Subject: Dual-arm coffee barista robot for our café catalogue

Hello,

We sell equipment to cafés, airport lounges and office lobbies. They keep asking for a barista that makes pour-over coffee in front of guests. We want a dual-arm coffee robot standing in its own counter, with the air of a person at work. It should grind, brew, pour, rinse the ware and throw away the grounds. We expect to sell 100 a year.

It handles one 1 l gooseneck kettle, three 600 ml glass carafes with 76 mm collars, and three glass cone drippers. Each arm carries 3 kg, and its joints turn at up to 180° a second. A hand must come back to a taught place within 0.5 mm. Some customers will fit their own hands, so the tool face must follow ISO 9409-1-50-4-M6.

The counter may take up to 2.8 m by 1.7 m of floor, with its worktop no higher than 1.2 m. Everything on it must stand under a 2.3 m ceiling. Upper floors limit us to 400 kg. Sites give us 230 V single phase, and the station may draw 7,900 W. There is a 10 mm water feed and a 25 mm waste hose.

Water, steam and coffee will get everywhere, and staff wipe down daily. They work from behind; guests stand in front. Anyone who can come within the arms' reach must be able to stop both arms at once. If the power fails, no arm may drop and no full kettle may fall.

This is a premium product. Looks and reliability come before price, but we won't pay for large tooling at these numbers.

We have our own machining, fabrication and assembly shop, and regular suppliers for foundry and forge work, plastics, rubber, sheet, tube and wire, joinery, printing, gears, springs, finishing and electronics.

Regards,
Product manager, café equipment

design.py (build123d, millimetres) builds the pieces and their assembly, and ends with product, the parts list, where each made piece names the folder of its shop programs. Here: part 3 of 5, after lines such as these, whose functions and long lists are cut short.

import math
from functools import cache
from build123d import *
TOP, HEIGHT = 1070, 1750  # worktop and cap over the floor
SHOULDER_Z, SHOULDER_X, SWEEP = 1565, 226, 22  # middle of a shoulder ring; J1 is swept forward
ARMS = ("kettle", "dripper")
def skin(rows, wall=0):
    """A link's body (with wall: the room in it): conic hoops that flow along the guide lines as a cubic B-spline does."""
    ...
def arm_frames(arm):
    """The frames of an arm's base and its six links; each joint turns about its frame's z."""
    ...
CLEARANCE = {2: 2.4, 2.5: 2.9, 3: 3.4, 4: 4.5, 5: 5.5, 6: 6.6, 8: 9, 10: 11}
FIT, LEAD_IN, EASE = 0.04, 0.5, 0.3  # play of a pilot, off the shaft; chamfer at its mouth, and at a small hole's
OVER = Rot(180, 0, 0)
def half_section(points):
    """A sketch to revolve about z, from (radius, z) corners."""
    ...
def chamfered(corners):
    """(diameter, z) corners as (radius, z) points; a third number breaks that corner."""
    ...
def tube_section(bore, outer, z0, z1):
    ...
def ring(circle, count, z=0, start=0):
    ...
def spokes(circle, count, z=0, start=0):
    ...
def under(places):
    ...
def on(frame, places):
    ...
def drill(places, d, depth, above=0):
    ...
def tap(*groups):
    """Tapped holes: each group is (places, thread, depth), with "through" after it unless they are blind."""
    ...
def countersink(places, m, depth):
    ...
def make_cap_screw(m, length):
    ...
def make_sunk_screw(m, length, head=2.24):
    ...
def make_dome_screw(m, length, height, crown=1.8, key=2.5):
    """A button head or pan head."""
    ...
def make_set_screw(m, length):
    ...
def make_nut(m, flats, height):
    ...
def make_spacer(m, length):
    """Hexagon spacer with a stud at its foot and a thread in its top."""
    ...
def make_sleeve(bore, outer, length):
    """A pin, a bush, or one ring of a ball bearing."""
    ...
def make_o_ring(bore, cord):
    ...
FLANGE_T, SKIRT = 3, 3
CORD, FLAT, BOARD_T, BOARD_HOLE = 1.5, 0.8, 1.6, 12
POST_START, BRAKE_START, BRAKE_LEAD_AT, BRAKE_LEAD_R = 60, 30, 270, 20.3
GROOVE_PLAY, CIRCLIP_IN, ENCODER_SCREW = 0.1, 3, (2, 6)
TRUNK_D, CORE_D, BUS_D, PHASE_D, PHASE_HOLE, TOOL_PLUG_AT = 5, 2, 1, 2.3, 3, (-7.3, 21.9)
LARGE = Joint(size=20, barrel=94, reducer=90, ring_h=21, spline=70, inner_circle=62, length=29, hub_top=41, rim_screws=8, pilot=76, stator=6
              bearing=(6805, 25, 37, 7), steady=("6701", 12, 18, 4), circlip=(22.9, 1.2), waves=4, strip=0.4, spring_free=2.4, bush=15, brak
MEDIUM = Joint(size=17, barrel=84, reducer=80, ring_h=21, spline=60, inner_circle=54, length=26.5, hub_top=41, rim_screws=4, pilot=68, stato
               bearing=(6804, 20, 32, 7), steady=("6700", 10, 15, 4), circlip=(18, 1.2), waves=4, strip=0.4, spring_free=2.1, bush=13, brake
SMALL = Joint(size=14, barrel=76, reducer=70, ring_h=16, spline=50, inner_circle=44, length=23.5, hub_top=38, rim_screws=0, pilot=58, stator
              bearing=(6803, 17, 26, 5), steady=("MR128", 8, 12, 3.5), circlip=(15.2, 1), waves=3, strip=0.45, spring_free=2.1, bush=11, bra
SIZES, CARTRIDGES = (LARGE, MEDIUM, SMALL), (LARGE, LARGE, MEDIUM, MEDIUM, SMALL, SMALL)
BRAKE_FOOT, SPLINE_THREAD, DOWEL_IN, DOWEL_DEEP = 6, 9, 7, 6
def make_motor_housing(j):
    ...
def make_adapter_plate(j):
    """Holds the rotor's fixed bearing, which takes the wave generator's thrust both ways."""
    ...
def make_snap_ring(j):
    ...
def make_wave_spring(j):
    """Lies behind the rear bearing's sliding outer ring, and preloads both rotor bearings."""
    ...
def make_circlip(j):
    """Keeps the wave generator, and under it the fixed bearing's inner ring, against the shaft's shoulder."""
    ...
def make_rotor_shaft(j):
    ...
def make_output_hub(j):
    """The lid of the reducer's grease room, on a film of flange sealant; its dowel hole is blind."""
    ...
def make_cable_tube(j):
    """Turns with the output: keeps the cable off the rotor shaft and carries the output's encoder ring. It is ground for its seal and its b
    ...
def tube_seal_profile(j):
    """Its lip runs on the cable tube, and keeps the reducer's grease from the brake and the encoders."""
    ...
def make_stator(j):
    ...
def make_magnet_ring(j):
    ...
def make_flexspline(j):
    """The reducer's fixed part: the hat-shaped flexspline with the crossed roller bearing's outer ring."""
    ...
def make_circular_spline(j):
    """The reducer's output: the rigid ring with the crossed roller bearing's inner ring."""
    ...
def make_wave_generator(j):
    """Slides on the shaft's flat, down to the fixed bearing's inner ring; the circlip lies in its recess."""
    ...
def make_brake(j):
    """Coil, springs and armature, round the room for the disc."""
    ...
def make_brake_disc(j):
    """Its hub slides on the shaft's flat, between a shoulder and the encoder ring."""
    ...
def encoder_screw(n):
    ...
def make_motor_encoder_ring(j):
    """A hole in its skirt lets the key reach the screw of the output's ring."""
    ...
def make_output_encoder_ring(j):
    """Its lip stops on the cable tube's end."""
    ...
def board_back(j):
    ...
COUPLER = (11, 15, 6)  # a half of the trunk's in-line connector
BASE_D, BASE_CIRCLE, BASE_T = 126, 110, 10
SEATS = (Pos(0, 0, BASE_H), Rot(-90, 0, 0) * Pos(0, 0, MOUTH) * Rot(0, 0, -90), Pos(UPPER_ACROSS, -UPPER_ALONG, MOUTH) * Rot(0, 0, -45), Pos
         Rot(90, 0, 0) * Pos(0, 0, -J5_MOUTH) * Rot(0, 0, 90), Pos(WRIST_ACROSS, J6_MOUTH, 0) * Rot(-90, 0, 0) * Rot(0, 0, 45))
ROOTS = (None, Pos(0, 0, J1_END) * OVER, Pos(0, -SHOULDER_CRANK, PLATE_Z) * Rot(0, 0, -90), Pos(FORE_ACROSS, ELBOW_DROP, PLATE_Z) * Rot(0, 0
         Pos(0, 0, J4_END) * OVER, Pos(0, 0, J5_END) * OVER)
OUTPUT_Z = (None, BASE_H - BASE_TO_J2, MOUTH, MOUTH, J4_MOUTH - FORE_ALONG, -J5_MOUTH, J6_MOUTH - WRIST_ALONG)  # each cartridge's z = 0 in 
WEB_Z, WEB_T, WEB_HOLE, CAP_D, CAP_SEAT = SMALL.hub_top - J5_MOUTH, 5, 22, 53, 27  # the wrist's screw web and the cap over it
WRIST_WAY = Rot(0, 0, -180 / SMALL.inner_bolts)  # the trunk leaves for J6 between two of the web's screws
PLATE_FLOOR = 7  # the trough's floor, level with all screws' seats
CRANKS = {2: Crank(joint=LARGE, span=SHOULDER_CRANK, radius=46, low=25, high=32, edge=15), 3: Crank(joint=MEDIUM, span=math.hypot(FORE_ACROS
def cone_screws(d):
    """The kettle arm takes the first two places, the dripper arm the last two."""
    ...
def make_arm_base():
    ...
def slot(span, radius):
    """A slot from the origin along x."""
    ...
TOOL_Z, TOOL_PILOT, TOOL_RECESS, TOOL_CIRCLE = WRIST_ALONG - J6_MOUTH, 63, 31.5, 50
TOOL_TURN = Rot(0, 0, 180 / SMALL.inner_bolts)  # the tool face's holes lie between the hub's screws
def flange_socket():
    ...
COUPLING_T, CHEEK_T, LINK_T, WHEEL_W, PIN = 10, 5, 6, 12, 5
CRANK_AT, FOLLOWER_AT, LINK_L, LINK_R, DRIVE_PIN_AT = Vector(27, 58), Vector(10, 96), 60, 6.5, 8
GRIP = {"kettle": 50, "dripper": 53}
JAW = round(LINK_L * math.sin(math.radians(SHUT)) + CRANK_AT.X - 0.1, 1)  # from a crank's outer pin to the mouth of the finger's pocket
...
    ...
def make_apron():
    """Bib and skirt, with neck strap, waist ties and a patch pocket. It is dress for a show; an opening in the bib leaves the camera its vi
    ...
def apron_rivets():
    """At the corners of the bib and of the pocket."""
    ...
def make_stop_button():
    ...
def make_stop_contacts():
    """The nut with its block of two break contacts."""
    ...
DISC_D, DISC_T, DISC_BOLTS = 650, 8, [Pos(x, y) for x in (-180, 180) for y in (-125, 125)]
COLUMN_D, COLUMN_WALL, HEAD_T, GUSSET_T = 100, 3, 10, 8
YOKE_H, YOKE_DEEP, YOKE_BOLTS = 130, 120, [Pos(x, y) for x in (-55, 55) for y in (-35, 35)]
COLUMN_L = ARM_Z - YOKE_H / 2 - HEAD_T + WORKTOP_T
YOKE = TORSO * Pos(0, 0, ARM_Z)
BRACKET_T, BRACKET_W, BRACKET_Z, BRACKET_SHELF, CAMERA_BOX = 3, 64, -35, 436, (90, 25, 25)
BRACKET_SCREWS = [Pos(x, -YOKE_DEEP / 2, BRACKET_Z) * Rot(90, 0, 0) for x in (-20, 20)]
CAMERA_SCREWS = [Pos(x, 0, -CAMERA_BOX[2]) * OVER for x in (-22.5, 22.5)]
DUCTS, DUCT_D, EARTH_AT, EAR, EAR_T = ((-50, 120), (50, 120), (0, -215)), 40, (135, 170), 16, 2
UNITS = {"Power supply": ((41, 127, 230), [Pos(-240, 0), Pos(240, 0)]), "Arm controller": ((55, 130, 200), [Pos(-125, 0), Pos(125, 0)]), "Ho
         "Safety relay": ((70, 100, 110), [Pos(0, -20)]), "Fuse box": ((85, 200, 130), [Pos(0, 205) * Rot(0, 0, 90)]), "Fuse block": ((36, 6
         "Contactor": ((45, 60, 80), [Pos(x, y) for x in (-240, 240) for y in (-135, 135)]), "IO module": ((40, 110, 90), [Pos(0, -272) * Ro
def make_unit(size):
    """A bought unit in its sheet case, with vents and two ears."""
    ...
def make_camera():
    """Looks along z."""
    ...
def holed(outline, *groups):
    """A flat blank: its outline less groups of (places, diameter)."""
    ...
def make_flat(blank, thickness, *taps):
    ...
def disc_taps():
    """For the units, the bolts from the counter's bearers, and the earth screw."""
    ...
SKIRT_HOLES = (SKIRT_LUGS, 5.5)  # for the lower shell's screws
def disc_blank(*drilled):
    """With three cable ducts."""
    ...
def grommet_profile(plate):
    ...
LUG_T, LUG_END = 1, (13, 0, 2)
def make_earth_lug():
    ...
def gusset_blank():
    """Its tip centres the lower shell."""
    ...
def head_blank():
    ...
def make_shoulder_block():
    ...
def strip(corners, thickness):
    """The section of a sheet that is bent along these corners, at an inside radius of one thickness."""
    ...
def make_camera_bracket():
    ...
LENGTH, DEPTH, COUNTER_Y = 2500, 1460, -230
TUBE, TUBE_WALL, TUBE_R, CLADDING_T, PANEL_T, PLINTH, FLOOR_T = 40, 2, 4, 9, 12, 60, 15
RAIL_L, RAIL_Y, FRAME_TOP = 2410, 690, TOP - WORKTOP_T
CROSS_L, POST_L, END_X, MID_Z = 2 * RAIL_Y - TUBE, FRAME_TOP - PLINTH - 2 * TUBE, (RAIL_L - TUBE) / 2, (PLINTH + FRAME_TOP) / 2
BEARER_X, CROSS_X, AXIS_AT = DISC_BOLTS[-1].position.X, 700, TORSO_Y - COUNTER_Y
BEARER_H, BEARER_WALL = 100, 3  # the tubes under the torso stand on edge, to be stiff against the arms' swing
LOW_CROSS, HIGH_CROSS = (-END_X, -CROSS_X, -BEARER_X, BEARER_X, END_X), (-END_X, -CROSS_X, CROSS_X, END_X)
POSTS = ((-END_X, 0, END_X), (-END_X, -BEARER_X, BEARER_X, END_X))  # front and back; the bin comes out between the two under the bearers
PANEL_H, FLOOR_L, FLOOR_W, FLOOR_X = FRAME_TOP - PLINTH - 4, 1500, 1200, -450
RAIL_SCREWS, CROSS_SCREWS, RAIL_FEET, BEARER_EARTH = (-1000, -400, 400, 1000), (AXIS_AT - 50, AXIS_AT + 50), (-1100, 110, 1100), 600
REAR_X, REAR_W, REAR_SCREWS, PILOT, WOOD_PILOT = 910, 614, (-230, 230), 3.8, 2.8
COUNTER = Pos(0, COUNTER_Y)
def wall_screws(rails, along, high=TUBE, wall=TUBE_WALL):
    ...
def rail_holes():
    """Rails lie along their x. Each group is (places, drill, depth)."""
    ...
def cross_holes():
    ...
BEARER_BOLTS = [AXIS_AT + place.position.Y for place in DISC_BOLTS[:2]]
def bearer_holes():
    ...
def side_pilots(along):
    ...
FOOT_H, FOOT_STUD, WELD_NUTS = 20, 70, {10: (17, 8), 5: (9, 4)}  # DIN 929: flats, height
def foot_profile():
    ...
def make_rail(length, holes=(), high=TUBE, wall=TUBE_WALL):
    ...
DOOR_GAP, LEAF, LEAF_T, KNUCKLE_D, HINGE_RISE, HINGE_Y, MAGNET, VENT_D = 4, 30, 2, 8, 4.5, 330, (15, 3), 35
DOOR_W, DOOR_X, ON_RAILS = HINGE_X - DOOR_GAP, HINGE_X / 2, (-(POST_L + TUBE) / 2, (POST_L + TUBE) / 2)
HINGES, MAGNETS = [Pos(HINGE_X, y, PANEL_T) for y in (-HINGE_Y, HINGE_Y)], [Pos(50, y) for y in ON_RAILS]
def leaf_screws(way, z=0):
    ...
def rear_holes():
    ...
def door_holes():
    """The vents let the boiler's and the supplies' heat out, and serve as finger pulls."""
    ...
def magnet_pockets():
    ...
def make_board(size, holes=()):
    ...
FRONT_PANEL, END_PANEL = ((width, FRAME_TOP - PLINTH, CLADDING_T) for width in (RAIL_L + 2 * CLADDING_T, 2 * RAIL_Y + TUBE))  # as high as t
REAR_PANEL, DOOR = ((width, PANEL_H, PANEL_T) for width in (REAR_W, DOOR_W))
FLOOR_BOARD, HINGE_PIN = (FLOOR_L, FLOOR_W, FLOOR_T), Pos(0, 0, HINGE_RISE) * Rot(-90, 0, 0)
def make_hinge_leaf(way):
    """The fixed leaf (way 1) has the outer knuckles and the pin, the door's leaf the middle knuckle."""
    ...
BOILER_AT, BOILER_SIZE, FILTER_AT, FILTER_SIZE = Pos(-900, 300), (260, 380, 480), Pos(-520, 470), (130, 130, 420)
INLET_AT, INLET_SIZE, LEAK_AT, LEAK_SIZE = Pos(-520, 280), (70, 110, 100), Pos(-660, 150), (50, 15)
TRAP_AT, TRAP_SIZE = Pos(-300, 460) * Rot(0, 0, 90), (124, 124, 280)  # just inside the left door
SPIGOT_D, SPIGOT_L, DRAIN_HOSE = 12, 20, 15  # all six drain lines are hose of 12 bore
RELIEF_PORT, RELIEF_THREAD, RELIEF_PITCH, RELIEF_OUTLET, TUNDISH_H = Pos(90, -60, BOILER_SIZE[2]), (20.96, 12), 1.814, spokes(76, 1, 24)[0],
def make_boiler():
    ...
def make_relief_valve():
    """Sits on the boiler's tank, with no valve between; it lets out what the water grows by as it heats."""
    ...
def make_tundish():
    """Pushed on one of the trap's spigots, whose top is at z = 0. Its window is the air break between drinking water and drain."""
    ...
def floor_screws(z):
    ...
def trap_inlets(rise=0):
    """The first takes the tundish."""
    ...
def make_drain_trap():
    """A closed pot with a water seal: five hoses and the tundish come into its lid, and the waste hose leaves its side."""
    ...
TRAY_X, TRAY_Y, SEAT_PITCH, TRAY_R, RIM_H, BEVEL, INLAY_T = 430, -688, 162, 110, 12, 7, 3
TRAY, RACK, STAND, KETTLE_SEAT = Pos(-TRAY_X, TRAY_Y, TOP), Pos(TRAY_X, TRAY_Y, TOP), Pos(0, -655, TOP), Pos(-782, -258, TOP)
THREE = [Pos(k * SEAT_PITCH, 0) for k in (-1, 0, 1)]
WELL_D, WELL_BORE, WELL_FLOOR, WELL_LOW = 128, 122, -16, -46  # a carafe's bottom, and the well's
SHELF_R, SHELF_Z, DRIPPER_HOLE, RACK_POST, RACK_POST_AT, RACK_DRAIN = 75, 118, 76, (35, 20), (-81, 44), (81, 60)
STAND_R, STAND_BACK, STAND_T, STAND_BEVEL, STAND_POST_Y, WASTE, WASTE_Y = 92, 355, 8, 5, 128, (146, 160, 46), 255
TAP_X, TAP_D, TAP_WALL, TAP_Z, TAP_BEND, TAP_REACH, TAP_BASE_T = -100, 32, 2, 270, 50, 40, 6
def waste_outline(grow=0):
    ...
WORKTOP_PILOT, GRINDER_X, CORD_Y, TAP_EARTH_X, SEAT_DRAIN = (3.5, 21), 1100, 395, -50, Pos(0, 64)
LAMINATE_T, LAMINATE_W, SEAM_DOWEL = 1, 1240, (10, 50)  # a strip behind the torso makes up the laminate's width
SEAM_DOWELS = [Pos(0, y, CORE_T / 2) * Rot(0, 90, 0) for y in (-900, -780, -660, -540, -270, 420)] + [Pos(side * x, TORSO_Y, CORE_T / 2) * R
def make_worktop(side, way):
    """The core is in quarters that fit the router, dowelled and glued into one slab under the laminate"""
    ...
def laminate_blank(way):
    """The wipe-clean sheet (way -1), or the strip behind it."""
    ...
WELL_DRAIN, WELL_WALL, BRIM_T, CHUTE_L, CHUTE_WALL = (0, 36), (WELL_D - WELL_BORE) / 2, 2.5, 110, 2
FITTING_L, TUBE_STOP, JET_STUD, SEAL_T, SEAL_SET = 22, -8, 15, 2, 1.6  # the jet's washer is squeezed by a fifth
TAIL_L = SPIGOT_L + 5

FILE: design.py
def make_hose_tail(stud):
    """A barbed tail for the drain hose, with an M10 stud."""
    barbs = [corner for z in (-11, -16, -21) for corner in ((SPIGOT_D, z), (SPIGOT_D + 1, z), (SPIGOT_D, z - 3))]
    with BuildPart() as part:
        with BuildSketch():
            RegularPolygon(8.5, 6, major_radius=False)
        extrude(amount=-5)
        revolve(half_section(chamfered([(0, stud), (10, stud, 0.5), (10, -5), (SPIGOT_D, -5), *barbs, (SPIGOT_D, -TAIL_L, 0.5), (0, -TAIL_L)])), Axis.Z)
        drill([Pos(0, 0, stud)], 7, stud + TAIL_L)
    return part.part


def stand_outline():
    return rounded([(-STAND_R, -STAND_R, STAND_R - 2), (STAND_R, -STAND_R, STAND_R - 2), (STAND_R, STAND_BACK, 64), (-STAND_R, STAND_BACK, 64)])


STAND_H, HOLDER_T, HOLDER_Y, PAD_D, PAD_H, PAD_SPIGOT, STAND_FOOT = 282, 4, 82, 148, 8, 40, (54, 50, 10)
FOOT_SCREWS, HOLDER_SCREWS = [Pos(x, STAND_POST_Y) for x in (-10, 10)], [Pos(x, HOLDER_Y) for x in (-12, 12)]
POST_ROWS = tuple(((0, front, z), (0, back, z), (half, 0, 0), 1.9) for front, back, z, half in (
    (109, 147, STAND_FOOT[2], 21), (112, 146, 18, 18), (112, 146, 100, 19), (108, 146, 190, 22), (92, 140, 250, 27), (52, 112, STAND_H, 30)))


def make_stand_base():
    with BuildPart() as part:
        extrude(stand_outline(), STAND_T)
        chamfer(part.edges().group_by(Axis.Z)[-1], STAND_BEVEL)
        extrude(waste_outline(), STAND_T, mode=Mode.SUBTRACT)
        drill([Pos(0, 0, STAND_T)], PAD_SPIGOT, STAND_T)
        countersink(under(FOOT_SCREWS), 5, STAND_T)
    return part.part


def stand_foot_outline():
    x, y = STAND_FOOT[0] / 2, STAND_FOOT[1] / 2
    return Pos(0, STAND_POST_Y - 3) * rounded([(-x, -y, 8), (x, -y, 8), (x, y, 8), (-x, y, 8)])


def make_stand_foot():
    with BuildPart() as part:
        extrude(stand_foot_outline(), STAND_FOOT[2])
        chamfer(part.edges().group_by(Axis.Z)[-1], 2)
        drill(under(FOOT_SCREWS), CLEARANCE[5], STAND_FOOT[2])
    return part.part


def funnel(inset, length=CHUTE_L):
    return Solid.make_loft([Pos(0, 0, z) * waste_outline(-inset - 1.2 + z / 18).wire() for z in (CHUTE_WALL, -length)])


def make_waste_chute():
    with BuildPart() as part:
        extrude(waste_outline(3), CHUTE_WALL)
        add(funnel(0))
        add(funnel(CHUTE_WALL), mode=Mode.SUBTRACT)
    return part.part


def pad_profile():
    return chamfered([(0, PAD_H), (PAD_D, PAD_H, 2), (PAD_D, 1.5), (PAD_D - 12, 1.5), (PAD_D - 12, 0), (PAD_SPIGOT - 0.2, 0), (PAD_SPIGOT - 0.2, -6, LEAD_IN), (0, -6)])


def make_turned(profile):
    with BuildPart() as part:
        revolve(half_section(profile), Axis.Z)
    return part.part


def stand_post_taps():
    return [(under(on(Pos(0, 0, STAND_FOOT[2]), FOOT_SCREWS)), 5, 14), (on(Pos(0, 0, STAND_H), HOLDER_SCREWS), 4, 10)]


def make_stand_post():
    with BuildPart() as part:
        add(skin(POST_ROWS))
        tap(*stand_post_taps())
    return part.part


HOLDER_R, WING_W, WING_X, WING_L, WING_BEND = 44, 30, 56, 44, 118  # the wings stand open enough for the punch


def holder_top():
    return holed(rounded([(-HOLDER_R, -HOLDER_R, 28), (HOLDER_R, -HOLDER_R, 28), (HOLDER_R, 40, 40), (28, 113, 26), (-28, 113, 26), (-HOLDER_R, 40, 40)]), ([Pos()], DRIPPER_HOLE))


def make_dripper_holder():
    """A ring, with two wings that lead the drips into the carafe."""
    tip = Vector(WING_X, HOLDER_T / 2) + Vector(WING_L, 0).rotate(Axis.Z, -WING_BEND)
    with BuildPart() as part:
        extrude(Plane.XZ * strip([(-tip.X, tip.Y), (-WING_X, HOLDER_T / 2), (WING_X, HOLDER_T / 2), (tip.X, tip.Y)], HOLDER_T), WING_W / 2, both=True)
        drill([Pos(0, 0, HOLDER_T)], DRIPPER_HOLE + 2, HOLDER_T)
        extrude(holder_top(), HOLDER_T)
        countersink(on(Pos(0, 0, HOLDER_T), HOLDER_SCREWS), 4, HOLDER_T)
    return part.part


SEAT_D, SEAT_H, SEAT_FLOOR, SEAT_BRIM, NOZZLE_STUD, NOZZLE_FLATS = 164, 38, 4, (178, 3), 9, 17
SEAT_STUD = TAP_BASE_T + SEAT_FLOOR - 1  # the drain's
TAP_PLUG_L, TAP_CAP_T, TAP_WAY = TAP_REACH - TAP_X - TAP_BEND - 2, 8, 5
TAP_PLUG = Pos(TAP_REACH, 0, TAP_Z - TAP_BASE_T) * Rot(0, 90, 0)  # in the pipe's frame; its x points down


def tap_base_blank():
    with BuildSketch(mode=Mode.PRIVATE) as sketch:
        with Locations((-16, 0)):
            SlotOverall(SEAT_D + 50, SEAT_D + 18)
    return sketch.sketch


def tap_base_taps():
    groups = (([Pos(TAP_X, 0, TAP_BASE_T), Pos(0, 0, TAP_BASE_T) * SEAT_DRAIN], 10), ([Pos(TAP_EARTH_X, 0, TAP_BASE_T)], 5), (seat_screws(TAP_BASE_T), 4))
    return [(places, m, TAP_BASE_T, "through") for places, m in groups]


def seat_screws(z):
    return ring(90, 2, z, 90)


def seat_profile():
    return chamfered([(0, 0), (SEAT_BRIM[0], 0, LEAD_IN), (*SEAT_BRIM, LEAD_IN), (SEAT_D, SEAT_BRIM[1]), (SEAT_D, SEAT_H, 1), (SEAT_D - 10, SEAT_H), (SEAT_D - 24, SEAT_FLOOR), (0, SEAT_FLOOR)])


def make_kettle_seat():
    """What misses the kettle or runs over leaves by the drain beside its foot."""
    with BuildPart() as part:
        revolve(half_section(seat_profile()), Axis.Z)
        countersink(seat_screws(SEAT_FLOOR), 4, SEAT_FLOOR)
        drill(under([SEAT_DRAIN]), 10.1, SEAT_FLOOR)
        drill(under([Pos(TAP_X, 0)]), TAP_D + 1, SEAT_H)
    return part.part


def make_tap_pipe():
    """Stands on z = 0; its outlet is over the origin. It stays dry: the water runs in a PTFE tube inside it."""
    with BuildPart() as part:
        with BuildLine() as path:
            FilletPolyline((TAP_X, 0, 0), (TAP_X, 0, TAP_Z - TAP_BASE_T), (TAP_REACH, 0, TAP_Z - TAP_BASE_T), radius=TAP_BEND)
        with BuildSketch(Pos(TAP_X, 0)):
            Circle(TAP_D / 2)
            Circle(TAP_D / 2 - TAP_WALL, mode=Mode.SUBTRACT)
        sweep(path=path.line)
        for places, m, _ in tap_plug_taps(TAP_D)[1:]:
            drill(on(TAP_PLUG, places), CLEARANCE[m], 3 * TAP_WALL)
    return part.part


TAP_PLUG_D = TAP_D - 2 * TAP_WALL - 0.4

def tap_plug_profile():
    return chamfered([(0, TAP_CAP_T), (TAP_D, TAP_CAP_T, 1), (TAP_D, 0, LEAD_IN), (TAP_PLUG_D, 0), (TAP_PLUG_D, -TAP_PLUG_L, 1), (0, -TAP_PLUG_L)])


def tap_plug_taps(d=TAP_PLUG_D):
    """For the tube's fitting in its end, the nozzle below, and two screws above."""
    return [(under([Pos(0, 0, -TAP_PLUG_L)]), 10, 8), (spokes(d, 1, -TAP_REACH), 10, 9.2), ([spokes(d, 1, z - TAP_REACH, 180)[0] for z in (-26, 8)], 4, 6)]


def make_tap_plug():
    """The outlet block. The tube is fed up the open pipe and pushed into the block's fitting; then the block slides home."""
    with BuildPart() as part:
        revolve(half_section(tap_plug_profile()), Axis.Z)
        tap(*tap_plug_taps())
        drill(tap_plug_taps()[0][0], TAP_WAY, TAP_PLUG_L - TAP_REACH)
    return part.part


def nozzle_profile():
    return chamfered([(TAP_WAY, NOZZLE_STUD), (10, NOZZLE_STUD, 1), (10, 0), (20, 0, LEAD_IN), (20, -18, 1), (TAP_WAY, -18)])


def make_tap_nozzle():
    """Screwed into the block with thread sealant."""
    with BuildPart() as part:
        revolve(half_section(nozzle_profile()), Axis.Z)
        with Locations(*ring(NOZZLE_FLATS + 4, 2, -18)):
            Box(4, 20, 20, mode=Mode.SUBTRACT)
    return part.part


# The bin stands in a drawer that brings it to the doors, and these shut only when it is back under the chute
BIN_AT, BIN_SIZE, BIN_R, BIN_SEAT = Pos(0, STAND.position.Y + WASTE_Y - COUNTER_Y), (280, 280, 400), 30, 6
DRAWER_W, DRAWER_T, DRAWER_PLAY, DRAWER_TRAVEL = 304, 12, 0.5, 560
DRAWER_END = RAIL_Y + TUBE / 2 - 5 - BIN_AT.position.Y
BUFFER_AT, BUFFER_D, BUFFER_SEAT = Pos(0, FLOOR_W / 2 - 30), 30, 4
GUIDE_L, GUIDE_W, GUIDE_H, GUIDE_LIP = 920, 26, 20, 7
GUIDES = [Pos(0, (FLOOR_W - GUIDE_L) / 2 - 10) * Rot(0, 0, turn) * Pos(0, (DRAWER_W + GUIDE_W) / 2 + DRAWER_PLAY) for turn in (90, -90)]
GUIDE_SCREWS = [Pos(x, 0, GUIDE_H) for x in (-420, -140, 140, 420)]


def bin_outline(grow=0):
    with BuildSketch(mode=Mode.PRIVATE) as sketch:
        RectangleRounded(BIN_SIZE[0] + 2 * grow, BIN_SIZE[1] + 2 * grow, BIN_R + grow)
    return sketch.sketch


def drawer_outline():
    half = DRAWER_W / 2
    return rounded([(-half, -half, 12), (half, -half, 12), (half, DRAWER_END, 30), (-half, DRAWER_END, 30)])


def drawer_windows():
    """Under the bin; the slot whose two ends meet the buffer; the hand hole."""
    home = BUFFER_AT.position.Y - BIN_AT.position.Y
    return [bin_outline(-18), Pos(0, home - 1) * Rot(0, 0, -90) * slot(DRAWER_TRAVEL - 2, BUFFER_D / 2 + 1), Pos(-45, DRAWER_END - 50) * slot(90, 15)]


def make_bin_drawer():
    with BuildPart() as part:
        extrude(drawer_outline(), DRAWER_T)
        extrude(Pos(0, 0, BIN_SEAT) * bin_outline(1), DRAWER_T, mode=Mode.SUBTRACT)
        for window in drawer_windows():
            extrude(window, DRAWER_T, mode=Mode.SUBTRACT)
    return part.part


def guide_section():
    half, rebate = GUIDE_W / 2, DRAWER_T + DRAWER_PLAY
    return [(-half, 0), (half, 0), (half, GUIDE_H), (-half - GUIDE_LIP, GUIDE_H), (-half - GUIDE_LIP, rebate), (-half, rebate)]


def guide_holes():
    return GUIDE_SCREWS, CLEARANCE[4], GUIDE_H


def make_drawer_guide():
    with BuildPart() as part:
        with BuildSketch(Plane.YZ):
            Polygon(*guide_section(), align=None)
        extrude(amount=GUIDE_L / 2, both=True)
        drill(*guide_holes())
    return part.part


def buffer_profile():
    return chamfered([(CLEARANCE[4], 0), (BUFFER_D, 0), (BUFFER_D, DRAWER_T, 1), (12, DRAWER_T), (12, BUFFER_SEAT), (CLEARANCE[4], BUFFER_SEAT)])


def guide_screws():
    return [guide * screw for guide in GUIDES for screw in GUIDE_SCREWS]


def floor_holes():
    return [(on(Pos(-FLOOR_X, 0, FLOOR_T), floor_screws(0) + [BUFFER_AT] + on(Pos(0, 0, -GUIDE_H), guide_screws())), WOOD_PILOT, FLOOR_T)]


def make_waste_bin():
    with BuildPart() as part:
        extrude(bin_outline(), BIN_SIZE[2])
        offset(amount=-3, openings=part.faces().sort_by(Axis.Z)[-1])
    return part.part


# ---------------------------------------------------------------- bought ware
def make_vessel(outside, wall, floor=True):
    """A thin body of revolution through (radius, z, corner radius), from its foot up."""
    inside = [(r - wall, max(z, outside[0][1] + wall * floor), max(corner - wall, 0)) for r, z, corner in outside[::-1]]
    axis = [(0, inside[-1][1], 0), (0, outside[0][1], 0)] * floor
    with BuildPart() as part:
        revolve(Plane.XZ * rounded(outside + inside + axis), Axis.Z)
    return part.part


CARAFE = [(67, 0, 24), (30, 118, 0), (30, 152, 0), (44, 220, 0)]
DRIPPER_H, DRIPPER_RIM, DRIPPER_NECK, COLLAR_T = 98, 67, 21, 9
KETTLE_H, HANDLE_OUT, HANDLE_Z = 165, 88, 135
GRASP = CRANK_AT.Y + FINGER_Z + PAD_AT + LINK_L * math.cos(math.radians(GRIP["kettle"]))  # from the tool face to the kettle's handle
HANDLE_L = 2 * (CRANK_AT.X + LINK_L * math.sin(math.radians(GRIP["kettle"])) - JAW + POCKET_DEEP + 0.3)  # it dents the pads


def make_carafe():
    with BuildPart() as part:
        add(make_vessel(CARAFE, 2))
        with Locations(Pos(-36, 0, 200) * Rot(0, -22, 0)):
            Cone(3, 12, 30, align=(Align.CENTER, Align.CENTER, Align.MIN))  # pouring lip
            Cone(1, 10, 30, align=(Align.CENTER, Align.CENTER, Align.MIN), mode=Mode.SUBTRACT)
        revolve(half_section([(0, 152), (28, 152), (42, 220), (70, 220), (70, 240), (0, 240)]), Axis.Z, mode=Mode.SUBTRACT)
    return part.part


def collar_profile():
    return chamfered([(60, 118), (76, 118, 3), (76, 128, 2), (70, 128), (70, 142), (76, 142, 2), (76, 152, 3), (60, 152)])


def make_dripper():
    """Its z = 0 is the underside of its collar."""
    lean = math.degrees(math.atan2(DRIPPER_RIM - DRIPPER_NECK, DRIPPER_H - COLLAR_T))
    with BuildPart() as part:
        add(make_vessel([(DRIPPER_NECK, -10, 0), (DRIPPER_NECK, COLLAR_T, 0), (DRIPPER_RIM, DRIPPER_H, 0)], 3, floor=False))
        with Locations(*[place * Rot(0, lean, 0) for place in ring(DRIPPER_RIM + DRIPPER_NECK, 20, (DRIPPER_H + COLLAR_T) / 2)]):
            Box(2.4, 2, 92)  # ribs
    return part.part


def dripper_collar_profile():
    return chamfered([(2 * DRIPPER_NECK, COLLAR_T), (100, COLLAR_T - 1), (113, 5), (113, 0, 1), (DRIPPER_HOLE - 2, 0), (DRIPPER_HOLE - 2, -8, 2), (DRIPPER_HOLE - 10, -8), (DRIPPER_HOLE - 10, 0), (2 * DRIPPER_NECK, 0)])


def filter_profile():
    slope, low, high = (DRIPPER_RIM - DRIPPER_NECK) / (DRIPPER_H - COLLAR_T), -20, DRIPPER_H + 3
    return [(DRIPPER_NECK - 3 - inward + slope * (z - COLLAR_T), z) for inward, z in ((0, low), (0, high), (0.5, high), (0.5, low))]


def make_kettle():
    """Gooseneck toward -y; the fingers grip its handle from above and below."""
    with BuildPart() as part:
        with BuildLine() as neck:
            Spline((0, -50, 44), (0, -100, 70), (0, -122, 140), (0, -160, 162), tangents=((0, -1, 0.1), (0, -1, -0.1)))
        with BuildSketch(Plane(neck.line @ 0, z_dir=neck.line % 0)):
            Circle(5.5)
            Circle(4.5, mode=Mode.SUBTRACT)
        sweep(path=neck.line)
        add(make_vessel([(69, 0, 8), (43, 140, 60), (46, KETTLE_H, 0)], 1))
        revolve(half_section([(r, KETTLE_H + z) for r, z in ((45.4, -2), (47, -2), (47, 0.6), (44, 0.6), (33, -14), (34, -14), (44.4, -0.4), (45.4, -0.4))]), Axis.Z)  # beaded rim, and the funnel in the mouth
        with BuildSketch(Plane.XZ.offset(-HANDLE_OUT)):
            with Locations((0, HANDLE_Z)):
                RectangleRounded(HANDLE[0], HANDLE_L, 1)
        extrude(amount=HANDLE[1] / 2, both=True)
        with Locations((0, 44, HANDLE_Z + 5)):
            Box(12, HANDLE_OUT - 44, 30, align=(Align.CENTER, Align.MIN, Align.CENTER))
    return part.part


GRINDER, BURR_Z, HOPPER_AT, HOPPER_Z, CUP_Z = Pos(GRINDER_X, 0, TOP), 480, (-90, 100), 640, 192
FORWARD = Pos(0, 0, BURR_Z) * Rot(90, 0, 0)
BARREL_R, BURR_R, SADDLE_T, DIAL_AT, DIAL_H = 83, 78, 10, 40, 44
MOTOR_FACE, GRINDER_COLUMN = -120, ((30, 245, 190, 180), (BURR_Z - 40, 270, 118, 165))  # the column's foot and head: height, middle, width and depth
GRINDER_SCREWS = [*ring(156, 2, DIAL_AT - 1), *ring(148, 4, MOTOR_FACE, 45), Pos(0, 0, DIAL_AT + DIAL_H)]


@cache
def grinder_column():
    sections = [Pos(0, y, z) * chamfer(Rectangle(w, d, mode=Mode.PRIVATE).face().vertices(), 26) for z, y, w, d in GRINDER_COLUMN]
    return Solid.make_loft([section.face().outer_wire() for section in sections])


def on_column(way, across, z):
    """A place on the side of the column that faces this way, with x upward."""
    start = Vector(across, GRINDER_COLUMN[0][1], z) if way[1] else Vector(0, across, z)
    at, normal = max(grinder_column().find_intersection_points(Axis(start, way)), key=lambda hit: hit[0].dot(Vector(way)))
    return Location(Plane(at, x_dir=Vector(0, 0, 1) - normal * normal.Z, z_dir=normal))


def about_barrel(r):
    return FORWARD * Solid.make_cylinder(r, 500, Plane.XY.offset(-500))


def make_grinder():
    """Feet and column; the spout is over the origin."""
    column = grinder_column() - about_barrel(BARREL_R + SADDLE_T)
    with BuildPart() as part:
        half = [(0, 130, 0), (62, 130, 50), (100, -55, 13), (138, -55, 13), (122, 350, 30)]
        extrude(rounded(half[1:] + [(-x, y, r) for x, y, r in half[:0:-1]]), 32, taper=12)
        fillet(part.faces().sort_by(Axis.Z)[-1].edges(), 5)
        add(column)
        with Locations(on_column((-1, 0, 0), 225, 85)):
            Box(80, 64, 1.6)  # rating plate
        with Locations(on_column((0, -1, 0), -30, 245), on_column((0, -1, 0), 25, 165)):
            Cylinder(5, 4)  # screw heads
    return part.part


def make_grinder_saddle():
    column = grinder_column()
    with BuildPart() as part:
        add(column & about_barrel(BARREL_R + SADDLE_T))
        add(about_barrel(BARREL_R), mode=Mode.SUBTRACT)
    return part.part


def make_grinder_barrel():
    """Motor and burr housing, with the burr cover's seam; z runs forward."""
    with BuildPart() as part:
        revolve(Rot(0, 0, 60) * (Plane.XZ * rounded([(0, -480, 0), (BARREL_R, -480, 30), (BARREL_R, MOTOR_FACE - 2, 3), (BURR_R, MOTOR_FACE, 0), (BURR_R, DIAL_AT, 14), (0, DIAL_AT, 0)])), Axis.Z)
        with BuildSketch(Plane.XY.offset(DIAL_AT - 1)):
            Ellipse(92, 58)
        extrude(amount=-94)
        revolve(tube_section(2 * BURR_R - 4, 200, 5, 5.8), Axis.Z, mode=Mode.SUBTRACT)
        drill(GRINDER_SCREWS[:-1], 8, 13)
        drill(GRINDER_SCREWS[2:-1], 16, 0, above=30)  # scallops for the flange's screws
        drill(spokes(204, 1, 0, 90), 76, 42)
        with Locations(*[Rot(0, 0, 270 + way * (46 + 6.5 * k)) * Pos(BARREL_R, 0, -y) for way in (-1, 1) for k in range(6) for y in (215, 410)]):
            Box(6, 4, 34, mode=Mode.SUBTRACT)  # vents
    return part.part


def make_grinder_spout():
    with BuildPart() as part:
        revolve(tube_section(40, 44, BURR_Z - 150, BURR_Z - 60), Axis.Z)
        with Locations(FORWARD):
            Cylinder(BURR_R, 80, mode=Mode.SUBTRACT)
    return part.part


def make_grinder_dial():
    with BuildPart() as part:
        revolve(half_section(chamfered([(0, 0), (124, 0), (124, 14, 4), (70, 14), (62, DIAL_H, 5), (0, DIAL_H)])), Axis.Z)
        with Locations(*ring(104, 36, 14)):
            Box(10, 1, 1, mode=Mode.SUBTRACT)  # ticks
        drill([Pos(0, 0, DIAL_H)], 8, 13)
    return part.part


def make_cup_holder():
    with BuildPart() as part:
        with BuildSketch(Plane.XZ):
            Polygon((22, 400), (74, 400), (92, 345), (70, 268), (44, 268), (44, 304), (54, 304), (64, 345), (54, 382), (22, 382), align=None)
            for window in (((62, 388), (71, 388), (81, 356), (71, 356)), ((69, 338), (83, 338), (73, 304), (61, 304))):
                Polygon(*window, align=None, mode=Mode.SUBTRACT)
            mirror(about=Plane.YZ)
        extrude(amount=12, both=True)
        revolve(tube_section(44, 76, 382, 400), Axis.Z)
        revolve(tube_section(80, 96, 296, 304), Axis.Z, 180)
        with Locations((-44, -15, 300), (44, -15, 300)):
            Box(8, 30, 8)  # the fork that the cup's rim slides on
        with Locations(*[Pos(way * x, 0, z) * Rot(90, 0, 0) for way in (-1, 1) for x, z in ((58, 286), (76, 347))]):
            Cylinder(5, 30)  # pivots' heads
    return part.part


def cup_profile():
    return chamfered([(0, 0), (66, 0, 2), (79, 112), (86, 112), (86, 115), (77, 115), (64, 2), (0, 2)])


def make_doser():
    """Slide, actuator and hopper clamp; z = 0 lies on the grinder's inlet."""
    rise = HOPPER_Z - BURR_Z - 102
    with BuildPart() as part:
        extrude(rounded([(45, -45, 30), (45, 60, 10), (-30, 150, 10), (-140, 150, 10), (-140, 50, 10), (-40, -45, 20)]), 8)
        with Locations((-120, HOPPER_AT[1], 8)):
            Box(270, 44, 34, align=(Align.CENTER, Align.CENTER, Align.MIN))
            with Locations((-131, 0, 17)):
                Box(10, 48, 40)  # end cap
        with Locations((*HOPPER_AT, 8)):
            Box(90, 84, rise - 8, align=(Align.CENTER, Align.CENTER, Align.MIN))
            with Locations((0, 0, rise - 8)):
                Box(98, 92, 12, align=(Align.CENTER, Align.CENTER, Align.MAX))  # cover
            with Locations((-44, 0)):
                Box(10, 92, rise - 8, align=(Align.CENTER, Align.CENTER, Align.MIN))  # strap
        with Locations((0, 50, 8)):
            Box(36, 30, 84, align=(Align.CENTER, Align.CENTER, Align.MIN))
        with BuildSketch(Pos(-40, 50, 92) * Rot(90, 0, 0)):
            SlotOverall(136, 34)
        extrude(amount=15)
        with Locations(Pos(11, 35, 92) * Rot(90, 0, 0)):
            Cylinder(12, 6)  # the clamp's pivot
            Cylinder(5, 12)
    return part.part


HOPPER = [(40, 0, 0), (42, 50, 20), (118, 175, 220), (138, 290, 0)]


def hopper_lid_profile():
    return chamfered([(0, 22), (200, 18), (282, 8, 3), (282, 0), (268, 0), (262, -22), (256, -22), (260, 4), (0, 18)])


# ---------------------------------------------------------------- where the copies stand
FRAMES = {arm: arm_frames(arm) for arm in ARMS}
HANDS = {arm: FRAMES[arm][6] * TOOL_TURN for arm in ARMS}
SIX, J12, J34, J56, SIDES = range(6), (0, 1), (2, 3), (4, 5), {"a": 0, "b": 180}
DECK, FLOOR = TORSO * Pos(0, 0, -WORKTOP_T), COUNTER * Pos(0, 0, PLINTH + TUBE + FLOOR_T)
SHOULDERS = {"dripper": TORSO * SHOULDER, "kettle": Pos(-SHOULDER_X, 0, SHOULDER_Z) * Rot(0, 0, 180 + SWEEP)}
HOLDER = STAND * Pos(0, 0, STAND_T + STAND_H)
CARAFES = on(TRAY * Pos(0, 0, WELL_FLOOR), THREE[1:]) + [STAND * Pos(0, 0, STAND_T + PAD_H)]
DRIPPERS = on(RACK * Pos(0, 0, SHELF_Z + RIM_H), THREE[:2]) + [HOLDER * Pos(0, 0, HOLDER_T)]
RAILS = [COUNTER * Pos(0, way * RAIL_Y, z) * (turn if way > 0 else Pos()) for z, turn in ((PLINTH + TUBE / 2, Rot(180, 0, 0)), (FRAME_TOP - TUBE / 2, Rot(0, 0, 180))) for way in (-1, 1)]
CROSS_RAILS = [COUNTER * Pos(x, 0, z) * Rot(0, 0, 90) for row, z in ((LOW_CROSS, PLINTH + TUBE / 2), (HIGH_CROSS, FRAME_TOP - TUBE / 2)) for x in row]
BEARERS = [COUNTER * Pos(way * BEARER_X, 0, FRAME_TOP - DISC_T - BEARER_H / 2) * Rot(0, 0, 90) for way in (-1, 1)]
BACKS = [COUNTER * Pos(0, RAIL_Y + TUBE / 2, MID_Z) * Rot(-90, 0, 0) * Rot(0, 0, turn) for turn in (0, 180)]  # the two halves of the counter's back
UNDER_DECK, EARTH_NUT = DECK * Pos(0, 0, -DISC_T), BEARERS[0] * side_pilots([BEARER_EARTH])[0]
EARTHS = [UNDER_DECK * Pos(*EARTH_AT) * OVER * Rot(0, 0, -90), EARTH_NUT * Pos(0, 0, WELD_NUTS[5][1]) * Rot(0, 0, -90), KETTLE_SEAT * Pos(TAP_EARTH_X, 0) * OVER]
JETS = on(TRAY * Pos(0, 0, WELL_LOW - WELL_WALL - SEAL_SET), THREE)
FEET = [COUNTER * Pos(x, way * RAIL_Y) for way in (-1, 1) for x in RAIL_FEET]
BOILER, FILTER, INLET, TRAP, LEAK, DRAWER, BUFFER = on(FLOOR, [BOILER_AT, FILTER_AT, INLET_AT, TRAP_AT, LEAK_AT, BIN_AT, BUFFER_AT])
TUNDISH, *DRAIN_INLETS = on(TRAP, trap_inlets(SPIGOT_L))
TAP = KETTLE_SEAT * Pos(0, 0, TAP_BASE_T)
FITTED, PLACED = {}, {}


def fit(name, piece, places):
    """The copies of a piece. A place may come with its station: a door, or an arm and one of its joints, its hand, or a side of the hand."""
    places = [p if isinstance(p, tuple) else (None, p) for p in places]
    FITTED[name] = [station for station, _ in places]
    PLACED.update({f"{name}-{n}": place for n, (_, place) in enumerate(places, 1)})
    return [place * piece for _, place in places]


def named(station, *kinds):
    """The copies of these kinds, of whatever size, at a station."""
    return [f"{name}-{n}" for kind in kinds for name, stations in FITTED.items() if name.rstrip(" 0123456789") == kind for n, s in enumerate(stations, 1) if s == station]


def seat(arm, k):
    return FRAMES[arm][k] * SEATS[k]


def behind(arm, k):
    return seat(arm, k) * board_back(CARTRIDGES[k])


def output(arm, k):
    return FRAMES[arm][k + 1] * Pos(0, 0, OUTPUT_Z[k + 1]) * (Rot(*ROOTS[k + 1].orientation) if k + 1 in CRANKS else Pos())


def jointed(frame, joints, pattern=lambda j: [Pos()]):
    return [((arm, k), frame(arm, k) * place) for arm in ARMS for k in joints for place in pattern(CARTRIDGES[k])]


def linked(k):
    return [((arm, k - 1), FRAMES[arm][k]) for arm in ARMS]


def cranked(joints, pattern=lambda k: [Pos(-CRANKS[k].span, 0)]):
    return [((arm, k - 1), FRAMES[arm][k] * ROOTS[k] * place) for arm in ARMS for k in joints for place in pattern(k)]


def handed(places, turn=0):
    return [((arm, "hand"), HANDS[arm] * Rot(0, 0, turn * (90 - GRIP[arm])) * place) for arm in ARMS for place in places]


def pivot(arm, side, point, out=0):
    """The frame of a finger link at its pivot, or (out) the upright frame at its other end."""
    turn = Rot(0, 0, 90 - GRIP[arm])
    return HANDS[arm] * Rot(0, 0, SIDES[side]) * LYING * Pos(point) * turn * (Pos(LINK_L, 0) * turn.inverse() if out else Pos())


def fingered(point, places, out=0, sides=SIDES):
    return [((arm, side), pivot(arm, side, point, out) * place) for arm in ARMS for side in sides for place in places]


def backed(places):
    return [(f"door {n}", half * place) for n, half in enumerate(BACKS, 1) for place in places]


def hung(unit):
    return under(on(UNDER_DECK, UNITS[unit][1]))


def bearing_ring(bearing, outer):
    _, bore, d, width = bearing
    race, ball, seat = bore + 0.32 * (d - bore) + 0.1 * outer, 0.15 * (d - bore), d if outer else bore
    ridge = [(race, width / 2 - ball), (race + 2 * ball, width / 2), (race, width / 2 + ball)] * (bearing is not WORM_BEARING)
    return make_turned(chamfered([(seat, 0), (race, 0), *ridge, (race, width), (seat, width)]))


def bearing_places(j):
    return [Pos(0, 0, j.rear - j.bearing_w), Pos(0, 0, j.front)]


def hub_screw_places(rise):
    return lambda j: ring(j.inner_circle, j.inner_bolts, j.hub_top + rise)


LINK_PAIR = [Pos(0, 0, WHEEL_W / 2), Pos(0, 0, -WHEEL_W / 2 - LINK_T)]
DRIVE_PIN = WHEEL_W + 2 * (LINK_T - 1)  # ends inside the links, clear of the cheeks
SOCKETS = [Pos(0, 0, -TOOL_Z) * TOOL_TURN.inverse() * flange_socket() * Rot(0, 0, 90), GRIPPER_SOCKET]
# The trunk parts ahead of each cartridge: in the base's foot, in a loop just inside the shoulder's and the forearm's root, and under the cranks' covers and the wrist's cap. x runs outward along it.
LOOPS = {1: Pos(0, 0, OUTPUT_Z[1] + LARGE.hub_top) * Rot(0, 0, -90), 4: Pos(0, 0, OUTPUT_Z[4] + MEDIUM.hub_top) * Rot(0, 0, 90)}
OVER_CRANK, IN_LOOP = PLATE_FLOOR + 10, Pos(-1, 29, 19) * Rot(0, 0, 180) * Rot(90, 0, 0)
BEND_R = 3 * TRUNK_D
WRIST_BEND = WRIST_WAY * Pos(BEND_R, 0, WEB_Z + 1) * Rot(0, 15, 0) * Pos(0, 0, BEND_R)  # the end of the trunk's one bend out of J5
COUPLERS = (Pos(-14, 0, -6) * Rot(0, -130, 0), LOOPS[1] * IN_LOOP, *(ROOTS[k] * Pos(-CRANKS[k].span / 2, 0, OVER_CRANK) for k in CRANKS), LOOPS[4] * IN_LOOP, WRIST_BEND * Pos(COUPLER[0], 0) * Rot(5, 0, 0))

if __name__ == "__main__":
    assembly = Compound(children=[
        *fit("Long rail", make_rail(RAIL_L, rail_holes()), RAILS),  # Long rail
        *fit("Cross rail", make_rail(CROSS_L, cross_holes()), CROSS_RAILS),  # Cross rail
        *fit("Bearer", make_rail(CROSS_L, bearer_holes(), BEARER_H, BEARER_WALL), BEARERS),  # Bearer
        *fit("Frame post", make_rail(POST_L), [COUNTER * Pos(x, way * RAIL_Y, MID_Z) * Rot(0, 90, 0) for way, row in zip((-1, 1), POSTS) for x in row]),  # Frame post
        *fit("Levelling foot", make_turned(foot_profile()), FEET),  # Levelling foot
        *fit("Foot nut", make_nut(10, *WELD_NUTS[10]), under(on(Pos(0, 0, PLINTH), FEET))),  # Foot nut
        *fit("Lock nut", make_nut(10, 16, 8.4), under(on(Pos(0, 0, PLINTH - WELD_NUTS[10][1]), FEET))),  # Lock nut
        *fit("Cabinet floor", make_board(FLOOR_BOARD, floor_holes()), [FLOOR * Pos(FLOOR_X, 0, -FLOOR_T)]),  # Cabinet floor
        *fit("Long panel", make_board(FRONT_PANEL), [COUNTER * Pos(0, -RAIL_Y - TUBE / 2, MID_Z) * Rot(90, 0, 0)]),  # Long panel
        *fit("End panel", make_board(END_PANEL), [COUNTER * Rot(0, 0, turn) * Pos(0, -RAIL_L / 2, MID_Z) * Rot(90, 0, 0) for turn in (-90, 90)]),  # End panel
        *fit("Rear panel", make_board(REAR_PANEL, rear_holes()), backed([Pos(REAR_X, 0)])),  # Rear panel
        *fit("Panel screw", make_dome_screw(4.8, 22, 4), backed(on(Pos(REAR_X, 0), rear_holes()[0][0]))),  # Panel screw
        *fit("Door", make_board(DOOR, [*door_holes(), magnet_pockets()]), backed([Pos(DOOR_X, 0)])),  # Door
        *fit("Door magnet", make_sleeve(0, *MAGNET), backed(MAGNETS)),  # Door magnet
        *fit("Hinge", make_hinge_leaf(1), backed(HINGES)),  # Hinge
        *fit("Hinge leaf", make_hinge_leaf(-1), backed(HINGES)),  # Hinge leaf
        *fit("Hinge screw", make_sunk_screw(4, 12, 2), backed([hinge * screw for way in (1, -1) for hinge in HINGES for screw in leaf_screws(way, LEAF_T)])),  # Hinge screw
        *fit("Left worktop", make_worktop(-1, -1), [Pos(0, 0, FRAME_TOP)]),  # Left worktop
        *fit("Left rear worktop", make_worktop(-1, 1), [Pos(0, 0, FRAME_TOP)]),  # Left rear worktop
        *fit("Right worktop", make_worktop(1, -1), [Pos(0, 0, FRAME_TOP)]),  # Right worktop
        *fit("Right rear worktop", make_worktop(1, 1), [Pos(0, 0, FRAME_TOP)]),  # Right rear worktop
        *fit("Seam dowel", make_sleeve(0, *SEAM_DOWEL), [Pos(0, 0, FRAME_TOP) * place * Pos(0, 0, -SEAM_DOWEL[1] / 2) for place in SEAM_DOWELS]),  # Seam dowel
        *fit("Laminate", make_flat(laminate_blank(-1), LAMINATE_T), [Pos(0, 0, TOP - LAMINATE_T)]),  # Laminate
        *fit("Rear laminate", make_flat(laminate_blank(1), LAMINATE_T), [Pos(0, 0, TOP - LAMINATE_T)]),  # Rear laminate
        *fit("Worktop screw", make_dome_screw(4.8, 22, 4), wall_screws(RAILS[2:], RAIL_SCREWS) + wall_screws(CROSS_RAILS[len(LOW_CROSS):], CROSS_SCREWS)),  # Worktop screw
        *fit("Worktop grommet", make_turned(grommet_profile(WORKTOP_T)), [Pos(GRINDER_X, CORD_Y, FRAME_TOP)]),  # Worktop grommet
        *fit("Boiler", make_boiler(), [BOILER]),  # Boiler
        *fit("Relief valve", make_relief_valve(), [BOILER * RELIEF_PORT]),  # Relief valve
        *fit("Water filter", make_unit(FILTER_SIZE), [FILTER]),  # Water filter
        *fit("Inlet valve", make_unit(INLET_SIZE), [INLET]),  # Inlet valve
        *fit("Drain trap", make_drain_trap(), [TRAP]),  # Drain trap
        *fit("Tundish", make_tundish(), [TUNDISH]),  # Tundish
        *fit("Leak sensor", make_sleeve(0, *LEAK_SIZE), [LEAK]),  # Leak sensor
        *fit("Floor screw", make_dome_screw(4.2, 16, 3.5), on(FLOOR, floor_screws(EAR_T)) + [BUFFER * Pos(0, 0, BUFFER_SEAT)]),  # Floor screw
        *fit("Bin drawer", make_bin_drawer(), [DRAWER]),  # Bin drawer
        *fit("Drawer guide", make_drawer_guide(), on(FLOOR, GUIDES)),  # Drawer guide
        *fit("Guide screw", make_dome_screw(4.2, 32, 3.5), on(FLOOR, guide_screws())),  # Guide screw
        *fit("Drawer buffer", make_turned(buffer_profile()), [BUFFER]),  # Drawer buffer
        *fit("Waste bin", make_waste_bin(), [DRAWER * Pos(0, 0, BIN_SEAT)]),  # Waste bin
        *fit("Base disc", make_flat(disc_blank(SKIRT_HOLES), DISC_T, *disc_taps()), [UNDER_DECK]),  # Base disc
        *fit("Grommet", make_turned(grommet_profile(DISC_T)), [UNDER_DECK * Pos(*at) for at in DUCTS]),  # Grommet
        *fit("Base bolt", make_cap_screw(8, 12), wall_screws(BEARERS, BEARER_BOLTS, BEARER_H, BEARER_WALL)),  # Base bolt
        *fit("Earth nut", make_nut(5, *WELD_NUTS[5]), [EARTH_NUT]),  # Earth nut
        *fit("Earth lug", make_earth_lug(), EARTHS),  # Earth lug
        *fit("Earth screw", make_cap_screw(5, 6), [place * Pos(0, 0, LUG_T) for place in EARTHS]),  # Earth screw
        *fit("Column", make_sleeve(COLUMN_D - 2 * COLUMN_WALL, COLUMN_D, COLUMN_L), [DECK]),  # Column
        *fit("Gusset", make_flat(gusset_blank(), GUSSET_T), [place * Rot(90, 0, 0) * Pos(0, 0, -GUSSET_T / 2) for place in on(DECK, ring(0, 4, 0, 45))]),  # Gusset
        *fit("Head plate", make_flat(head_blank(), HEAD_T), [DECK * Pos(0, 0, COLUMN_L)]),  # Head plate
        *fit("Shoulder block", make_shoulder_block(), [YOKE]),  # Shoulder block
        *fit("Block bolt", make_cap_screw(8, 20), under(on(DECK * Pos(0, 0, COLUMN_L), YOKE_BOLTS))),  # Block bolt
        *fit("Power supply", make_unit(UNITS["Power supply"][0]), hung("Power supply")),  # Power supply
        *fit("Arm controller", make_unit(UNITS["Arm controller"][0]), hung("Arm controller")),  # Arm controller
        *fit("Host computer", make_unit(UNITS["Host computer"][0]), hung("Host computer")),  # Host computer
        *fit("Safety relay", make_unit(UNITS["Safety relay"][0]), hung("Safety relay")),  # Safety relay
        *fit("Fuse box", make_unit(UNITS["Fuse box"][0]), hung("Fuse box")),  # Fuse box
        *fit("Fuse block", make_unit(UNITS["Fuse block"][0]), hung("Fuse block")),  # Fuse block

        *fit("Contactor", make_unit(UNITS["Contactor"][0]), hung("Contactor")),  # Contactor
        *fit("IO module", make_unit(UNITS["IO module"][0]), hung("IO module")),  # IO module
        *fit("Unit screw", make_cap_screw(4, 8), on(UNDER_DECK * Pos(0, 0, -EAR_T), disc_taps()[0][0])),  # Unit screw
        *fit("Camera bracket", make_camera_bracket(), [TORSO]),  # Camera bracket
        *fit("Bracket screw", make_cap_screw(4, 10), on(YOKE * Pos(0, -BRACKET_T), BRACKET_SCREWS)),  # Bracket screw
        *fit("Camera", make_camera(), [TORSO * camera_place(CAMERA_Y)]),  # Camera
        *fit("Camera screw", make_cap_screw(3, 6), on(TORSO * camera_place(CAMERA_Y + BRACKET_T), CAMERA_SCREWS)),  # Camera screw
        *fit("Lower shell", make_lower_shell(), [TORSO]),  # Lower shell
        *fit("Skirt lug", make_skirt_lug(), on(DECK, SKIRT_LUGS)),  # Skirt lug
        *fit("Skirt screw", make_dome_screw(4.8, 22, 4), under(on(UNDER_DECK, SKIRT_LUGS))),  # Skirt screw
        *fit("Spill seal", make_spill_seal(), [TORSO * Pos(0, 0, SPILL_Z)]),  # Spill seal
        *fit("Stop button", make_stop_button(), on(TORSO, stop_places())),  # Stop button
        *fit("Stop contacts", make_stop_contacts(), [TORSO * place * Pos(0, 0, -SHELL - 0.42) for place in stop_places()]),  # Stop contacts
        *fit("Neck spacer", make_spacer(4, NECK - NECK_T - ARM_Z - YOKE_H / 2), on(YOKE * Pos(0, 0, YOKE_H / 2), NECK_SCREWS)),  # Neck spacer
        *fit("Chest shell", make_upper_shell(True), [TORSO]),  # Chest shell
        *fit("Back shell", make_upper_shell(False), [TORSO]),  # Back shell
        *fit("Shell lip", make_shell_lip(), on(TORSO, ring(0, 2, 0, 270))),  # Shell lip
        *fit("Neck screw", make_cap_screw(4, 12), on(TORSO * Pos(0, 0, NECK), NECK_SCREWS)),  # Neck screw
        *fit("Camera bezel", make_camera_bezel(), [TORSO]),  # Camera bezel
        *fit("Camera window", make_camera_window(), [TORSO * camera_place(CAMERA_Y - 4)]),  # Camera window
        *fit("Left shoulder seam", make_shoulder_seam("kettle"), [SHOULDERS["kettle"]]),  # Left shoulder seam
        *fit("Right shoulder seam", make_shoulder_seam("dripper"), [SHOULDERS["dripper"]]),  # Right shoulder seam
        *fit("Left shoulder cone", make_shoulder_cone("kettle"), [SHOULDERS["kettle"]]),  # Left shoulder cone
        *fit("Right shoulder cone", make_shoulder_cone("dripper"), [SHOULDERS["dripper"]]),  # Right shoulder cone
        *fit("Cone screw", make_cap_screw(4, 12), [FRAMES[arm][0] * place for n, arm in enumerate(ARMS) for place in cone_screws(LARGE.barrel + 2 * CONE_SADDLE - 1)[n:n + 2]]),  # Cone screw
        *fit("Light band", make_light_band(), [TORSO * Pos(0, 0, NECK)]),  # Light band
        *fit("Status lamp", make_lamp(), [TORSO * Pos(0, 0, NECK) * LAMP]),  # Status lamp
        *fit("Top cap", make_top_cap(), [TORSO * Pos(0, 0, BAND_TOP)]),  # Top cap
        *fit("Apron", make_apron(), [TORSO]),  # Apron
        *fit("Apron rivet", make_turned(chamfered([(0, 0), (11, 0), (11, 2, 1), (0, 2)])), on(TORSO, apron_rivets())),  # Apron rivet
        *fit("Arm base", make_arm_base(), [(arm, FRAMES[arm][0]) for arm in ARMS]),  # Arm base
        *fit("Arm base screw", make_cap_screw(5, 20), [(arm, place) for arm in ARMS for place in on(FRAMES[arm][0], ring(BASE_CIRCLE, 5, BASE_T))]),  # Arm base screw
        *fit("Motor housing 20", make_motor_housing(LARGE), jointed(seat, J12)),  # Motor housing 20
        *fit("Motor housing 17", make_motor_housing(MEDIUM), jointed(seat, J34)),  # Motor housing 17
        *fit("Motor housing 14", make_motor_housing(SMALL), jointed(seat, J56)),  # Motor housing 14
        *fit("Stator 20", make_stator(LARGE), jointed(seat, J12)),  # Stator 20
        *fit("Stator 17", make_stator(MEDIUM), jointed(seat, J34)),  # Stator 17
        *fit("Stator 14", make_stator(SMALL), jointed(seat, J56)),  # Stator 14
        *fit("Rotor 20", make_magnet_ring(LARGE), jointed(seat, J12)),  # Rotor 20
        *fit("Rotor 17", make_magnet_ring(MEDIUM), jointed(seat, J34)),  # Rotor 17
        *fit("Rotor 14", make_magnet_ring(SMALL), jointed(seat, J56)),  # Rotor 14
        *fit("Rotor shaft 20", make_rotor_shaft(LARGE), jointed(output, J12)),  # Rotor shaft 20
        *fit("Rotor shaft 17", make_rotor_shaft(MEDIUM), jointed(output, J34)),  # Rotor shaft 17
        *fit("Rotor shaft 14", make_rotor_shaft(SMALL), jointed(output, J56)),  # Rotor shaft 14
        *fit("Bearing inner ring 20", bearing_ring(LARGE.bearing, False), jointed(seat, J12, bearing_places)),  # Bearing inner ring 20
        *fit("Bearing inner ring 17", bearing_ring(MEDIUM.bearing, False), jointed(seat, J34, bearing_places)),  # Bearing inner ring 17
        *fit("Bearing inner ring 14", bearing_ring(SMALL.bearing, False), jointed(seat, J56, bearing_places)),  # Bearing inner ring 14
        *fit("Bearing outer ring 20", bearing_ring(LARGE.bearing, True), jointed(seat, J12, bearing_places)),  # Bearing outer ring 20
        *fit("Bearing outer ring 17", bearing_ring(MEDIUM.bearing, True), jointed(seat, J34, bearing_places)),  # Bearing outer ring 17
        *fit("Bearing outer ring 14", bearing_ring(SMALL.bearing, True), jointed(seat, J56, bearing_places)),  # Bearing outer ring 14
        *fit("Wave spring 20", make_wave_spring(LARGE), jointed(seat, J12, lambda j: [Pos(0, 0, j.spring_z)])),  # Wave spring 20
        *fit("Wave spring 17", make_wave_spring(MEDIUM), jointed(seat, J34, lambda j: [Pos(0, 0, j.spring_z)])),  # Wave spring 17
        *fit("Wave spring 14", make_wave_spring(SMALL), jointed(seat, J56, lambda j: [Pos(0, 0, j.spring_z)])),  # Wave spring 14
        *fit("Adapter plate 20", make_adapter_plate(LARGE), jointed(seat, J12)),  # Adapter plate 20
        *fit("Adapter plate 17", make_adapter_plate(MEDIUM), jointed(seat, J34)),  # Adapter plate 17
        *fit("Adapter plate 14", make_adapter_plate(SMALL), jointed(seat, J56)),  # Adapter plate 14
        *fit("Snap ring 20", make_snap_ring(LARGE), jointed(seat, J12)),  # Snap ring 20
        *fit("Snap ring 17", make_snap_ring(MEDIUM), jointed(seat, J34)),  # Snap ring 17
        *fit("Snap ring 14", make_snap_ring(SMALL), jointed(seat, J56)),  # Snap ring 14
        *fit("O-ring 20", make_o_ring(LARGE.adapter - 4, CORD), jointed(seat, J12, lambda j: [Pos(0, 0, FLANGE_T - 0.4 * CORD)])),  # O-ring 20
        *fit("O-ring 17", make_o_ring(MEDIUM.adapter - 4, CORD), jointed(seat, J34, lambda j: [Pos(0, 0, FLANGE_T - 0.4 * CORD)])),  # O-ring 17
        *fit("O-ring 14", make_o_ring(SMALL.adapter - 4, CORD), jointed(seat, J56, lambda j: [Pos(0, 0, FLANGE_T - 0.4 * CORD)])),  # O-ring 14
        *fit("Flexspline 20", make_flexspline(LARGE), jointed(seat, J12)),  # Flexspline 20
        *fit("Flexspline 17", make_flexspline(MEDIUM), jointed(seat, J34)),  # Flexspline 17
        *fit("Flexspline 14", make_flexspline(SMALL), jointed(seat, J56)),  # Flexspline 14
        *fit("Wave generator 20", make_wave_generator(LARGE), jointed(output, J12)),  # Wave generator 20
        *fit("Wave generator 17", make_wave_generator(MEDIUM), jointed(output, J34)),  # Wave generator 17
        *fit("Wave generator 14", make_wave_generator(SMALL), jointed(output, J56)),  # Wave generator 14
        *fit("Circlip 20", make_circlip(LARGE), jointed(output, J12)),  # Circlip 20
        *fit("Circlip 17", make_circlip(MEDIUM), jointed(output, J34)),  # Circlip 17
        *fit("Circlip 14", make_circlip(SMALL), jointed(output, J56)),  # Circlip 14
        *fit("Circular spline 20", make_circular_spline(LARGE), jointed(output, J12)),  # Circular spline 20
        *fit("Circular spline 17", make_circular_spline(MEDIUM), jointed(output, J34)),  # Circular spline 17
        *fit("Circular spline 14", make_circular_spline(SMALL), jointed(output, J56)),  # Circular spline 14
        *fit("Brake 20", make_brake(LARGE), jointed(seat, J12)),  # Brake 20
        *fit("Brake 17", make_brake(MEDIUM), jointed(seat, J34)),  # Brake 17
        *fit("Brake 14", make_brake(SMALL), jointed(seat, J56)),  # Brake 14
        *fit("Brake disc 20", make_brake_disc(LARGE), jointed(output, J12)),  # Brake disc 20
        *fit("Brake disc 17", make_brake_disc(MEDIUM), jointed(output, J34)),  # Brake disc 17
        *fit("Brake disc 14", make_brake_disc(SMALL), jointed(output, J56)),  # Brake disc 14
        *fit("Brake screw", make_cap_screw(2.5, 10), jointed(seat, SIX, lambda j: under(ring(j.brake_circle, 3, j.back - BRAKE_FOOT, BRAKE_START)))),  # Brake screw
        *fit("Motor encoder ring 20", make_motor_encoder_ring(LARGE), jointed(output, J12)),  # Motor encoder ring 20
        *fit("Motor encoder ring 17", make_motor_encoder_ring(MEDIUM), jointed(output, J34)),  # Motor encoder ring 17
        *fit("Motor encoder ring 14", make_motor_encoder_ring(SMALL), jointed(output, J56)),  # Motor encoder ring 14
        *fit("Output encoder ring 20", make_output_encoder_ring(LARGE), jointed(output, J12)),  # Output encoder ring 20
        *fit("Output encoder ring 17", make_output_encoder_ring(MEDIUM), jointed(output, J34)),  # Output encoder ring 17
        *fit("Output encoder ring 14", make_output_encoder_ring(SMALL), jointed(output, J56)),  # Output encoder ring 14
        *fit("Motor ring screw", make_set_screw(*ENCODER_SCREW), jointed(output, SIX, encoder_screw(0))),  # Motor ring screw
        *fit("Output ring screw", make_set_screw(*ENCODER_SCREW), jointed(output, SIX, encoder_screw(1))),  # Output ring screw
        *fit("Output hub 20", make_output_hub(LARGE), jointed(output, J12)),  # Output hub 20
        *fit("Output hub 17", make_output_hub(MEDIUM), jointed(output, J34)),  # Output hub 17
        *fit("Output hub 14", make_output_hub(SMALL), jointed(output, J56)),  # Output hub 14
        *fit("Cable tube 20", make_cable_tube(LARGE), jointed(output, J12)),  # Cable tube 20
        *fit("Cable tube 17", make_cable_tube(MEDIUM), jointed(output, J34)),  # Cable tube 17
        *fit("Cable tube 14", make_cable_tube(SMALL), jointed(output, J56)),  # Cable tube 14
        *fit("Tube seal 20", make_turned(tube_seal_profile(LARGE)), jointed(seat, J12)),  # Tube seal 20
        *fit("Tube seal 17", make_turned(tube_seal_profile(MEDIUM)), jointed(seat, J34)),  # Tube seal 17
        *fit("Tube seal 14", make_turned(tube_seal_profile(SMALL)), jointed(seat, J56)),  # Tube seal 14
        *fit("Tube bearing outer ring 20", bearing_ring(LARGE.steady, True), jointed(seat, J12, lambda j: [Pos(0, 0, j.tail)])),  # Tube bearing outer ring 20
        *fit("Tube bearing outer ring 17", bearing_ring(MEDIUM.steady, True), jointed(seat, J34, lambda j: [Pos(0, 0, j.tail)])),  # Tube bearing outer ring 17
        *fit("Tube bearing outer ring 14", bearing_ring(SMALL.steady, True), jointed(seat, J56, lambda j: [Pos(0, 0, j.tail)])),  # Tube bearing outer ring 14
        *fit("Tube bearing inner ring 20", bearing_ring(LARGE.steady, False), jointed(output, J12, lambda j: [Pos(0, 0, j.tail)])),  # Tube bearing inner ring 20
